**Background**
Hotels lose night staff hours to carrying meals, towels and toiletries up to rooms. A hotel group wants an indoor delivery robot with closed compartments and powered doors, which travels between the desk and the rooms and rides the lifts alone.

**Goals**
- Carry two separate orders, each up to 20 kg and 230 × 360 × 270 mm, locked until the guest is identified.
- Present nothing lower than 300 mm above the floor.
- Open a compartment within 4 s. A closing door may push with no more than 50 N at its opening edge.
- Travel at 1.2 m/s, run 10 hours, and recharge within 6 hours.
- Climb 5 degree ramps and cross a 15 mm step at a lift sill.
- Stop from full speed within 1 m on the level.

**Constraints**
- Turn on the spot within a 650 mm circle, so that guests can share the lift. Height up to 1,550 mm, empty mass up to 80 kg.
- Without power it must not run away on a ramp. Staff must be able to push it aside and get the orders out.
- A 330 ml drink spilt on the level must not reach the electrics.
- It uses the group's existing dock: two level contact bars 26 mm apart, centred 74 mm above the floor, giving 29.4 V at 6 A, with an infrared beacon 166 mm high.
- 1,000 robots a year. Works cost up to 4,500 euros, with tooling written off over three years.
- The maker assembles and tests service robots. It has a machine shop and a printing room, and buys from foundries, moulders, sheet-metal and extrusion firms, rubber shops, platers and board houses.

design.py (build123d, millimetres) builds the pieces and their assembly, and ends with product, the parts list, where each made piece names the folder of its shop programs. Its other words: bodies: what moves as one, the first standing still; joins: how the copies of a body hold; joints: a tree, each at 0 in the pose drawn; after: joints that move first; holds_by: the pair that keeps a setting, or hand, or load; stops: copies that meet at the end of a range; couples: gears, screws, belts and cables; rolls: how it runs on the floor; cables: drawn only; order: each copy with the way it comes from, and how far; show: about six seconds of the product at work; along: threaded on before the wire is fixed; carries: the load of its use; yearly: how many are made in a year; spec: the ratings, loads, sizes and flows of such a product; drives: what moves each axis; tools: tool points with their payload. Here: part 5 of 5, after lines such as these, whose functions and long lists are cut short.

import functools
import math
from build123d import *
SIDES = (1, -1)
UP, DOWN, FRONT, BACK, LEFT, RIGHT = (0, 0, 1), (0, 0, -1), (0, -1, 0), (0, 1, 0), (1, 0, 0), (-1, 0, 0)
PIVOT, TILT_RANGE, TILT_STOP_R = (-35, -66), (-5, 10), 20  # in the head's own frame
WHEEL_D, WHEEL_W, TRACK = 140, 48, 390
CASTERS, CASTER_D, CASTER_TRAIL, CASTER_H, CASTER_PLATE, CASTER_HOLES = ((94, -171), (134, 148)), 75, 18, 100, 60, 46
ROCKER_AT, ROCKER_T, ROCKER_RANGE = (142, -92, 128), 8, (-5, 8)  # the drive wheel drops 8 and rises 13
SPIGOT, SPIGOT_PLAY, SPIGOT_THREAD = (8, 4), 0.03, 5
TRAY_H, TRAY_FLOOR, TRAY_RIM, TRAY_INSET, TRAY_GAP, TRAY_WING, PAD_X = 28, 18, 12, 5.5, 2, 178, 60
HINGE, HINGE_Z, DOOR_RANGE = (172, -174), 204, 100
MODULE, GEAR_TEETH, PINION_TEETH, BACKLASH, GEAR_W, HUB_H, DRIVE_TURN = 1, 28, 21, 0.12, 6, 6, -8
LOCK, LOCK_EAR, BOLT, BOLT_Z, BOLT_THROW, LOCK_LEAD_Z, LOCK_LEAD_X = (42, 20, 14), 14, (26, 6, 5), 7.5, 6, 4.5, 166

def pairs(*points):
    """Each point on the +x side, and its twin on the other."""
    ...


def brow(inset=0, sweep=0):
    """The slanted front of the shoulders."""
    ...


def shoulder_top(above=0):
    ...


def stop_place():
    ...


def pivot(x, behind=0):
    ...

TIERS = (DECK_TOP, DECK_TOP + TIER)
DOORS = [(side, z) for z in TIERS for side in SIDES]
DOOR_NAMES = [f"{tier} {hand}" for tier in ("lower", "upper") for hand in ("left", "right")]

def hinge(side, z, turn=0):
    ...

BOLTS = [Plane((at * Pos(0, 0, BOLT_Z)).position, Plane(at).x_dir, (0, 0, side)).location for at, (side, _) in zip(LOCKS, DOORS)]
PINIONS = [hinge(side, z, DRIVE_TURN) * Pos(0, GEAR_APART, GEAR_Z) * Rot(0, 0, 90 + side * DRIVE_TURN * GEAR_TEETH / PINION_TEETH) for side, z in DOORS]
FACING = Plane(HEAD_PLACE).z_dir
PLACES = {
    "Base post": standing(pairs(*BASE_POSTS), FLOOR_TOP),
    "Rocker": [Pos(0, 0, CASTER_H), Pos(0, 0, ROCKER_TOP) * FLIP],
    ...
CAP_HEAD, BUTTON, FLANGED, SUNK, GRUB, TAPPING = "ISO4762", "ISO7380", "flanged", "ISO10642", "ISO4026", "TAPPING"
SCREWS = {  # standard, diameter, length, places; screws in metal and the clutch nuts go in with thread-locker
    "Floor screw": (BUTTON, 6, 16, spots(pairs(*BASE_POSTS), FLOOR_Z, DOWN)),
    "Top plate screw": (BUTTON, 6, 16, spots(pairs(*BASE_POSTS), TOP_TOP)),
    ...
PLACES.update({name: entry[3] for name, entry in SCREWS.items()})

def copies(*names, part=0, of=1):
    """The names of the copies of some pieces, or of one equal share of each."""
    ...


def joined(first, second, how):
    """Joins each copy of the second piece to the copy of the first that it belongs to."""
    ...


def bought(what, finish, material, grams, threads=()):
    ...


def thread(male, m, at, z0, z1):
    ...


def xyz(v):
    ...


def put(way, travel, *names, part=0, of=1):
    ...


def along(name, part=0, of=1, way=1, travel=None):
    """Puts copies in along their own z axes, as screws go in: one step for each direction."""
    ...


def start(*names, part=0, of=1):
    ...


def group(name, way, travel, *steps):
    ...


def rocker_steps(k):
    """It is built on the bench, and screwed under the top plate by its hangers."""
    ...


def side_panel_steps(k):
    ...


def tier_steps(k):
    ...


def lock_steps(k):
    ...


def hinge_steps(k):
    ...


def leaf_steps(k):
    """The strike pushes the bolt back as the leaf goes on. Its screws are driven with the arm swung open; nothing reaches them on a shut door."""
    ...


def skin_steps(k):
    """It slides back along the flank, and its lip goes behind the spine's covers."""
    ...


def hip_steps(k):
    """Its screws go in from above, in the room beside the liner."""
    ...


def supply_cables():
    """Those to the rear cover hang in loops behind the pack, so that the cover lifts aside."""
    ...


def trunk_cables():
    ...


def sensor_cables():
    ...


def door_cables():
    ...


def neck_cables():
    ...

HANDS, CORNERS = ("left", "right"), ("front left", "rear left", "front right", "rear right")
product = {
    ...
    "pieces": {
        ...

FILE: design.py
        **{f"{name} nut": {"bought": f"CLINCH M{m}"} for name, m in (("Liner", 3), ("Frame", 4), ("Tilt stop", 6))}, "Standoff": {"bought": "STANDOFF M3x8"},
        **{name: {"bought": f"{standard} {'' if standard == TAPPING else 'M'}{d}x{length}"} for name, (standard, d, length, _) in SCREWS.items() if standard != FLANGED},
        "Rocker pin screw": bought("flanged button screw M5 x 12", "zinc steel", "steel", 2.9, [thread(True, SPIGOT_THREAD, (0, 0), 0, -SCREWS["Rocker pin screw"][2])]),
    },
    "bodies": {
        "frame": ["Floor plate-1"],
        **{f"{hand} rocker": [*copies("Rocker", "Rocker block", "Rocker bush", "Rocker block screw", "Carrier", "Shaft cap", "Shaft cap screw", "Motor stator", "Front caster screw", part=k, of=2),
                              f"Caster plate-{2 * k + 1}"] for k, hand in enumerate(HANDS)},
        **{f"{hand} wheel": copies("Motor rotor", "Tyre", part=k, of=2) for k, hand in enumerate(HANDS)},
        **{f"{corner} fork": [f"Caster fork-{k + 1}"] for k, corner in enumerate(CORNERS)},
        **{f"{corner} caster": [f"Caster wheel-{k + 1}"] for k, corner in enumerate(CORNERS)},
        **{f"{door} door": [f"Door {door.split()[1]}-{k // 2 + 1}", *copies("Hinge arm", "Hinge pin", "Clutch hub", "Door gear", "Clutch washer", "Clutch spring", "Clutch nut", "Magnet collar",
                                                                            "Magnet", "Strike", "Strike screw", "Arm set screw", "Clutch set screw", "Collar set screw", "Door screw", part=k, of=4)]
           for k, door in enumerate(DOOR_NAMES)},
        **{f"{door} bolt": copies("Lock bolt", "Release pin", part=k, of=4) for k, door in enumerate(DOOR_NAMES)},
        **{f"{door} pinion": copies("Pinion", "Gearmotor shaft", "Pinion set screw", part=k, of=4) for k, door in enumerate(DOOR_NAMES)},
        "head": copies("Head back", "Head bracket", "Head grommet", "Bezel", "Touch glass", "Display", "Display driver", "Face camera", "Head screw", "Head bracket screw"),
    },
    "joins": [
        *joined("Rocker block", "Rocker bush", "press"), *joined("Lock bolt", "Release pin", "press"), *joined(("Battery strap", "Rear bracket"), "Battery pad", "glue"),
        *joined(("Side skin left", "Side skin right"), "Edge strip", "glue"),
        *joined("Front skirt", "Eye window", "glue"), *joined("Front skirt", "Bumper", "glue"), *joined("Front skirt", "Bumper switch", "glue"),
        *[[f"Side panel {hand}-1", f"Light guide {hand}-1", "glue"] for hand in HANDS],
        *joined(("Light guide left", "Light guide right"), "Guide lamp", "glue"), *joined(("Side panel left", "Side panel right"), "Marker lamp", "glue"),
        *joined("Waist", "Sonar", "glue"), *joined("Ring", "Sensor pod", "glue"),
        *joined("Liner", "Tier lens", "glue"), ["Liner-1", "Kick panel-1", "glue"], *[[f"Tray-{k // 2 + 1}", f"Door pad-{k + 1}", "glue"] for k in range(4)],
        *[[f"Hinge bracket {door.split()[1]}-{k // 2 + 1}", copy, "press"] for k, door in enumerate(DOOR_NAMES) for copy in copies("Hinge bush", "Motor bush", part=k, of=4)],
        # Clinch nuts, studs and standoffs hold by the sheet that flows into their undercut, not by interference
        *[[f"Tier frame {door.split()[1]}-{k // 2 + 1}", copy, "press"] for k, door in enumerate(DOOR_NAMES) for copy in copies("Hinge stud", "Frame nut", "Liner nut", "Standoff", part=k, of=4)],
        *joined("Battery tray", "Battery tray stud", "press"), *joined(("Cabin deck", "Shelf plate"), "Tray stud", "press"), *joined("Neck bracket", "Tilt stop nut", "press"),
        *joined("Top plate", "Lead clip", "glue"), *joined("Liner", "Trunk clip", "glue"),
        *joined("Magnet collar", "Magnet", "glue"), *joined("Cabin deck", "Curb", "glue"), *joined("Rear cover", "Dock eye", "glue"),
        ["Cabin deck-1", "Tray-1", "rests"], ["Shelf plate-1", "Tray-2", "rests"],
        *joined("Shoulder deck", "Deck lamp", "glue"), *joined("Shoulder deck", "Deck light", "glue"), *joined("Chin", "Grille", "glue"),
        *joined(("Neck shell left", "Neck shell right"), "Antenna", "glue"), *joined("Neck shell left", "Sky camera", "glue"),
        *joined("Bezel", "Touch glass", "glue"), *joined("Touch glass", "Display", "glue"), *joined("Display", "Display driver", "glue"), *joined("Bezel", "Face camera", "glue"),
    ],
    "joints": [
        *[{"name": f"{hand} suspension", "type": "hinge", "on": "frame", "moves": f"{hand} rocker", "at": at, "axis": LEFT, "range": ROCKER_RANGE}
          for at, hand in zip(pairs(ROCKER_AT), HANDS)],
        *[{"name": f"{hand} wheel", "type": "hinge", "on": f"{hand} rocker", "moves": f"{hand} wheel", "at": [side * TRACK / 2, 0, WHEEL_D / 2], "axis": LEFT}
          for side, hand in zip(SIDES, HANDS)],
        *[{"name": f"{corner} swivel", "type": "hinge", "on": f"{corner.split()[1]} rocker" if y < 0 else "frame", "moves": f"{corner} fork", "at": [x, y, CASTER_H - 8], "axis": UP}
          for corner, (x, y) in zip(CORNERS, pairs(*CASTERS))],
        *[{"name": f"{corner} caster", "type": "hinge", "on": f"{corner} fork", "moves": f"{corner} caster", "at": xyz(at.position), "axis": LEFT}
          for corner, at in zip(CORNERS, PLACES["Caster wheel"])],
        *[{"name": f"{door} door", "type": "hinge", "on": "frame", "moves": f"{door} door", "at": xyz(hinge(side, z).position), "axis": [0, 0, side], "range": [0, DOOR_RANGE],
           "after": {f"{door} bolt": BOLT_THROW}} for door, (side, z) in zip(DOOR_NAMES, DOORS)],
        *[{"name": f"{door} bolt", "type": "slide", "on": "frame", "moves": f"{door} bolt", "at": xyz(at.position), "axis": xyz(-Plane(at).x_dir), "range": [0, BOLT_THROW]}
          for door, at in zip(DOOR_NAMES, BOLTS)],
        *[{"name": f"{door} pinion", "type": "hinge", "on": "frame", "moves": f"{door} pinion", "at": xyz(at.position), "axis": [0, 0, side]}
          for door, (side, z), at in zip(DOOR_NAMES, DOORS, PINIONS)],
        {"name": "screen tilt", "type": "hinge", "on": "frame", "moves": "head", "at": xyz(pivot(0)), "axis": RIGHT, "range": TILT_RANGE, "holds_by": ["Outer friction washer-1", "Head bracket-1"]},
    ],
    "stops": [
        *[{"joint": f"{hand} suspension", "at": at, "between": [f"Rocker-{k + 1}", buffer]} for k, hand in enumerate(HANDS) for at, buffer in zip(ROCKER_RANGE, copies("Buffer", part=k, of=2))],
        *[{"joint": f"{door} door", "at": DOOR_RANGE, "between": [f"Hinge arm-{k + 1}", f"Door stop-{k + 1}"]} for k, door in enumerate(DOOR_NAMES)],
        *[{"joint": "screen tilt", "at": at, "between": ["Head bracket-1", "Tilt stop screw-1"]} for at in TILT_RANGE],
    ],
    "couples": [{"follows": f"{door} pinion", "drive": f"{door} door", "ratio": -GEAR_TEETH / PINION_TEETH, "between": [f"Pinion-{k + 1}", f"Door gear-{k + 1}"]}
                for k, door in enumerate(DOOR_NAMES)],
    "rolls": {"along": FRONT, "wheels": [*[[f"{hand} wheel", f"Tyre-{k + 1}"] for k, hand in enumerate(HANDS)],
                                         *[[f"{corner} caster", f"Caster wheel-{k + 1}"] for k, corner in enumerate(CORNERS)]]},
    "drives": [
        *[{"joint": f"{hand} wheel", "by": [f"Motor stator-{k + 1}", f"Motor rotor-{k + 1}"], "rated": 8.5, "peak": 25.5, "speed": 984, "brake": False} for k, hand in enumerate(HANDS)],
        *[{"joint": f"{door} door", "by": [f"Gearmotor-{k + 1}", f"Gearmotor shaft-{k + 1}"], "rated": 1.5, "peak": 3, "speed": 40, "brake": False} for k, door in enumerate(DOOR_NAMES)],
        *[{"joint": f"{door} bolt", "by": [f"Lock-{k + 1}", f"Lock bolt-{k + 1}"], "rated": 2, "peak": 5, "speed": 100, "brake": False} for k, door in enumerate(DOOR_NAMES)],
    ],

    "tools": [{"on": f"Tray-{k + 1}", "at": [0, 0, z + TRAY_FLOOR], "payload_kg": 20} for k, z in enumerate(TIERS)],
    "carries": [{"on": [f"Tray-{k + 1}"], "newtons": 196} for k in range(len(TIERS))],
    # Rails. Pack: 25.2 V (29.4 full), on 6 mm2 leads through the 50 A breaker to the power board; it reports charge, current and temperature over CAN.
    # The dock strips and the socket charge it at 6 A through diodes and a 10 A fuse; the motion board senses both, and won't drive with the charger plugged in.
    # Drives: 25.2 V behind the 40 A relay; 25 A fused and 2.5 mm2 for each hub motor, whose driver draws 7.5 A rated and 22.5 A for two seconds; 3 A for the door boards.
    # Each hub motor has its own driver and encoder, and takes orders from the motion board over CAN; it has no holding brake.
    # The motion board keeps braking and slope together under 1.0 m/s2, and takes ramps at 0.15 m/s at most; with both full loads at the doors, the rear casters lift at 1.29.
    # The stop button's first contact opens the relay's coil, which a capacitor holds in for 1.5 s; its second has the motion board brake the wheels in that time, which takes 1.2 s from full speed.
    # Whenever the relay is out (stop, breaker, power off, or the trip), its other contact puts the motors on the 3.3 ohm brake resistor, which takes 1.2 m/s2 at full speed.
    # A second relay then shorts them, at once below 0.17 m/s and else after two seconds: on 5 degrees the loaded robot creeps at 0.13 m/s.
    # The push switch at the rear opens that circuit, so that a dead robot rolls freely; its second pole keeps the drives' relay out meanwhile.
    # The trip works at 32 V (31.4 to 33), above the full pack and under the suppressors, and stays set until the power is switched off.
    # The power button starts both converters; the motion board then holds them on, and lets go when the computer has shut down.
    # 12 V, 3 A: computer, which feeds display, speakers, radio, face and sky cameras.
    # 5 V, 3 A: sensor hub (lidar, depth cameras, eye camera, service port) and motion board.
    # Motion board: inertial unit, bumper switch, sonars, dock eye, guide and marker lamps, power button, the stop button's second contact.
    # Each door board: its own 5 V converter, two bridges limited to 0.9 A for its side's gearmotors, their encoders, two locks, two Hall boards, two tier lights and a deck lamp.
    # It also reads the side's edge strip: while a finger is at the hinges' gap, or the strip's lead is off, the leaves stand still.
    # Without power, trim and cap come off by their outside screws and lay the locks' release pins open.
    # On each board, sockets that differ in voltage or pin order differ in kind or in their number of pins.
    "cables": [*supply_cables(), *trunk_cables(), *sensor_cables(), *door_cables(), *neck_cables()],
    "order": [
        *start("Floor plate"), *put(UP, 20, "Base post"), *along("Floor screw"), *put(UP, 20, "Rear tab", of=2), *along("Rear tab screw", of=2),
        *group("battery tray", UP, 110, start("Battery tray"), put(UP, 20, "Battery tray stud"), put(FRONT, 20, "Pack plug"), along("Plug screw")), *along("Battery tray nut", travel=15),
        *group("strap", UP, 110, start("Battery strap"), put(DOWN, 100, "Battery pad", of=2)), *along("Strap screw"),
        *put(UP, 110, "Base board spacer"), *put(UP, 110, "Motion board"), *along("Base board screw"),
        *group("top plate", UP, 160, start("Top plate"), put(UP, 15, "Top plate grommet"), put(DOWN, 15, "Buffer", "Lead clip"), put(UP, 15, "Riser", "Sensor post"),
               along("Riser screw"), along("Sensor post screw"), put(DOWN, 20, "Rear tab", part=1, of=2), along("Rear tab screw", 1, 2), put(DOWN, 50, "Caster spacer"),
               *[put(DOWN, 15, "Caster plate", "Caster fork", "Caster wheel", part=k, of=4) for k in (1, 3)], along("Caster screw"), rocker_steps(0), rocker_steps(1),
               group("eye", UP, 30, start("Eye bracket"), put(FRONT, 10, "Eye camera"), along("Eye camera screw")), along("Eye bracket screw")),
        *along("Top plate screw"),
        *group("sensor deck", UP, 150, start("Sensor plate"), put(UP, 15, "Sensor grommet"), put(FRONT, 15, "Depth camera", of=3), along("Camera screw", of=3),
               put(UP, 70, "Lidar", "Sensor hub", "Brake resistor", "Power board spacer"), along("Lidar screw"), along("Hub screw"), along("Resistor screw"),
               put(UP, 70, "Power board"), along("Power board screw"), group("waist", DOWN, 40, start("Waist"), along("Sonar", travel=20)), along("Waist screw")),
        *along("Sensor plate screw"), *put(UP, 120, "Ring"), *along("Ring screw"),
        *[step for k in (1, 2) for step in (*along("Depth camera", k, 3, travel=30), *along("Camera screw", k, 3))], *put(FRONT, 90, "Sensor pod"),
        *group("deck", UP, 30, start("Cabin deck"), put(DOWN, 15, "Tray stud", of=2), put(UP, 15, "Deck grommet", "Upright", "Curb"), along("Upright screw", of=2),
               put(DOWN, 15, "Cover tab", of=2), along("Tab screw", of=2), lock_steps(0)),
        *along("Deck screw"), *tier_steps(0), *hinge_steps(0), *hinge_steps(1),
        *group("shelf", UP, 360, start("Shelf plate"), put(DOWN, 15, "Tray stud", part=1, of=2), put(UP, 15, "Shelf grommet"),
               *[put(UP, 15, "Small shelf grommet", part=k, of=2) for k in range(2)]), *tier_steps(1),
        *group("roof", UP, 30, start("Roof plate"), put(UP, 15, "Roof grommet", "Deck post"), *[put(UP, 15, "Small roof grommet", part=k, of=2) for k in range(2)], along("Deck post screw"),
               put(UP, 15, "Cover tab", part=1, of=2), along("Tab screw", 1, 2), lock_steps(1), put(DOWN, 25, "Tray", part=2, of=3), along("Tray screw")),
        *along("Frame screw", 2, 3), *along("Upright screw", 1, 2),
        *hinge_steps(2), *hinge_steps(3),
        *put(UP, 30, "Door board spacer"), *put(UP, 30, "Door board", "Computer", "Radio"), *along("Door board screw"), *along("Module screw"),
        *group("neck", UP, 150, start("Neck bracket"), along("Tilt stop nut", travel=25), put(BACK, 110, "Speaker"), along("Speaker screw")), *along("Neck foot screw"),
        *hip_steps(0), *hip_steps(1), {"put": ["Back panel-1"], "path": [[0, 0, 8], [0, 190, 0]]}, *along("Back panel screw"),
        *put(LEFT, 220, "Spine cover left"), *put(RIGHT, 220, "Spine cover right"), *along("Spine cover screw", travel=180),
        *skin_steps(0), *skin_steps(1), *along("Skin screw", travel=80), *[step for k in range(4) for step in leaf_steps(k)], *along("Door screw"),
        *put(FRONT, 180, "Bottom trim"), *along("Trim screw"),
        *group("shoulders", UP, 280, start("Shoulder deck"), along("Deck lamp", travel=20), put(brow().z_dir, 15, "Deck light"), put(shoulder_top().z_dir, 30, "Power button"),
               along("Panel nut", 2, 4, travel=25)),
        *along("Shoulder screw"), *along("Shoulder foot screw"), *put(UP, 60, "Top cap"), *along("Cap screw"),
        *group("chin", FRONT, 60, start("Chin"), put(BACK, 45, "Grille")), *along("Chin screw"),
        *group("head", FACING, 80, start("Head back"),
               group("head bracket", FACING, 90, start("Head bracket"), put(FACING, 15, "Head grommet")), along("Head bracket screw"),
               group("screen", FACING, 20, start("Bezel"), put(FACING, 10, "Touch glass"), put(-FACING, 20, "Display", "Face camera"), put(-FACING, 20, "Display driver")),
               along("Head screw")),
        *put(BACK, 90, "Outer friction washer"), *along("Pivot screw"), *along("Inner friction washer", way=-1, travel=20), *along("Pivot washer", way=-1, travel=20),
        *along("Pivot spring", travel=20), *along("Pivot nut", travel=20), *along("Tilt stop screw"),
        *group("left neck shell", LEFT, 160, start("Neck shell left"), put(RIGHT, 100, "Antenna", of=3), put(RIGHT, 100, "Antenna", part=1, of=3)), *along("Neck shell screw", of=2),
        *put(RIGHT, 80, "Sky camera"),
        *group("right neck shell", RIGHT, 160, start("Neck shell right"), put(LEFT, 100, "Antenna", part=2, of=3), put(Plane(stop_place()).z_dir, 80, "Stop switch", "Stop button"),
               along("Panel nut", 3, 4, travel=35)),
        *along("Neck shell screw", 1, 2),
        *group("skirt", FRONT, 180, start("Front skirt"), put(FRONT, 20, "Eye window", "Bumper switch"), put(FRONT, 70, "Bumper")), *along("Skirt screw", travel=160),
        *side_panel_steps(0), *side_panel_steps(1), *along("Side panel screw", travel=160), *put(BACK, 320, "Battery"),
        *group("rear cover", BACK, 100, start("Rear cover"), put(BACK, 15, "Dock eye"), put(BACK, 40, "Charging socket"), along("Panel nut", 0, 4, travel=50),
               group("rear panel", FRONT, 80, start("Rear bracket"), put(FRONT, 15, "Battery pad", part=1, of=2),
                     group("contacts", BACK, 20, start("Contact block"), put(BACK, 10, "Dock strip"), along("Strip screw")), along("Contact block screw"),
                     put(BACK, 40, "Service port"), along("Panel nut", 1, 4, travel=35), put(FRONT, 70, "Breaker", "Push switch"), along("Breaker screw"), put(BACK, 30, "Push switch nut")),
               along("Rear bracket screw"), put(BACK, 25, "Hatch"), along("Hatch screw")),
        *along("Rear cover screw", travel=30),
    ],
    "show": [
        {"move": {"roll": 600}, "seconds": 1.5},
        {"light": True, "move": {"screen tilt": 8, **{f"{door} bolt": BOLT_THROW for door in DOOR_NAMES}}, "seconds": 0.5},
        {"move": {"upper left door": DOOR_RANGE, "upper right door": DOOR_RANGE}, "seconds": 1.5},
        {"move": {"lower left door": DOOR_RANGE, "lower right door": DOOR_RANGE}, "seconds": 1.5},
        {"move": {**{f"{door} door": 0 for door in DOOR_NAMES}, "screen tilt": 0}, "seconds": 1.5},
        {"move": {f"{door} bolt": 0 for door in DOOR_NAMES}, "seconds": 0.2},
        {"move": {"roll": 0}, "seconds": 1},
    ],
    "spec": {"size": [505, 548, 1375], "grams": 69000, "volts": 25.2, "watts": 55, "run_hours": 10},
}
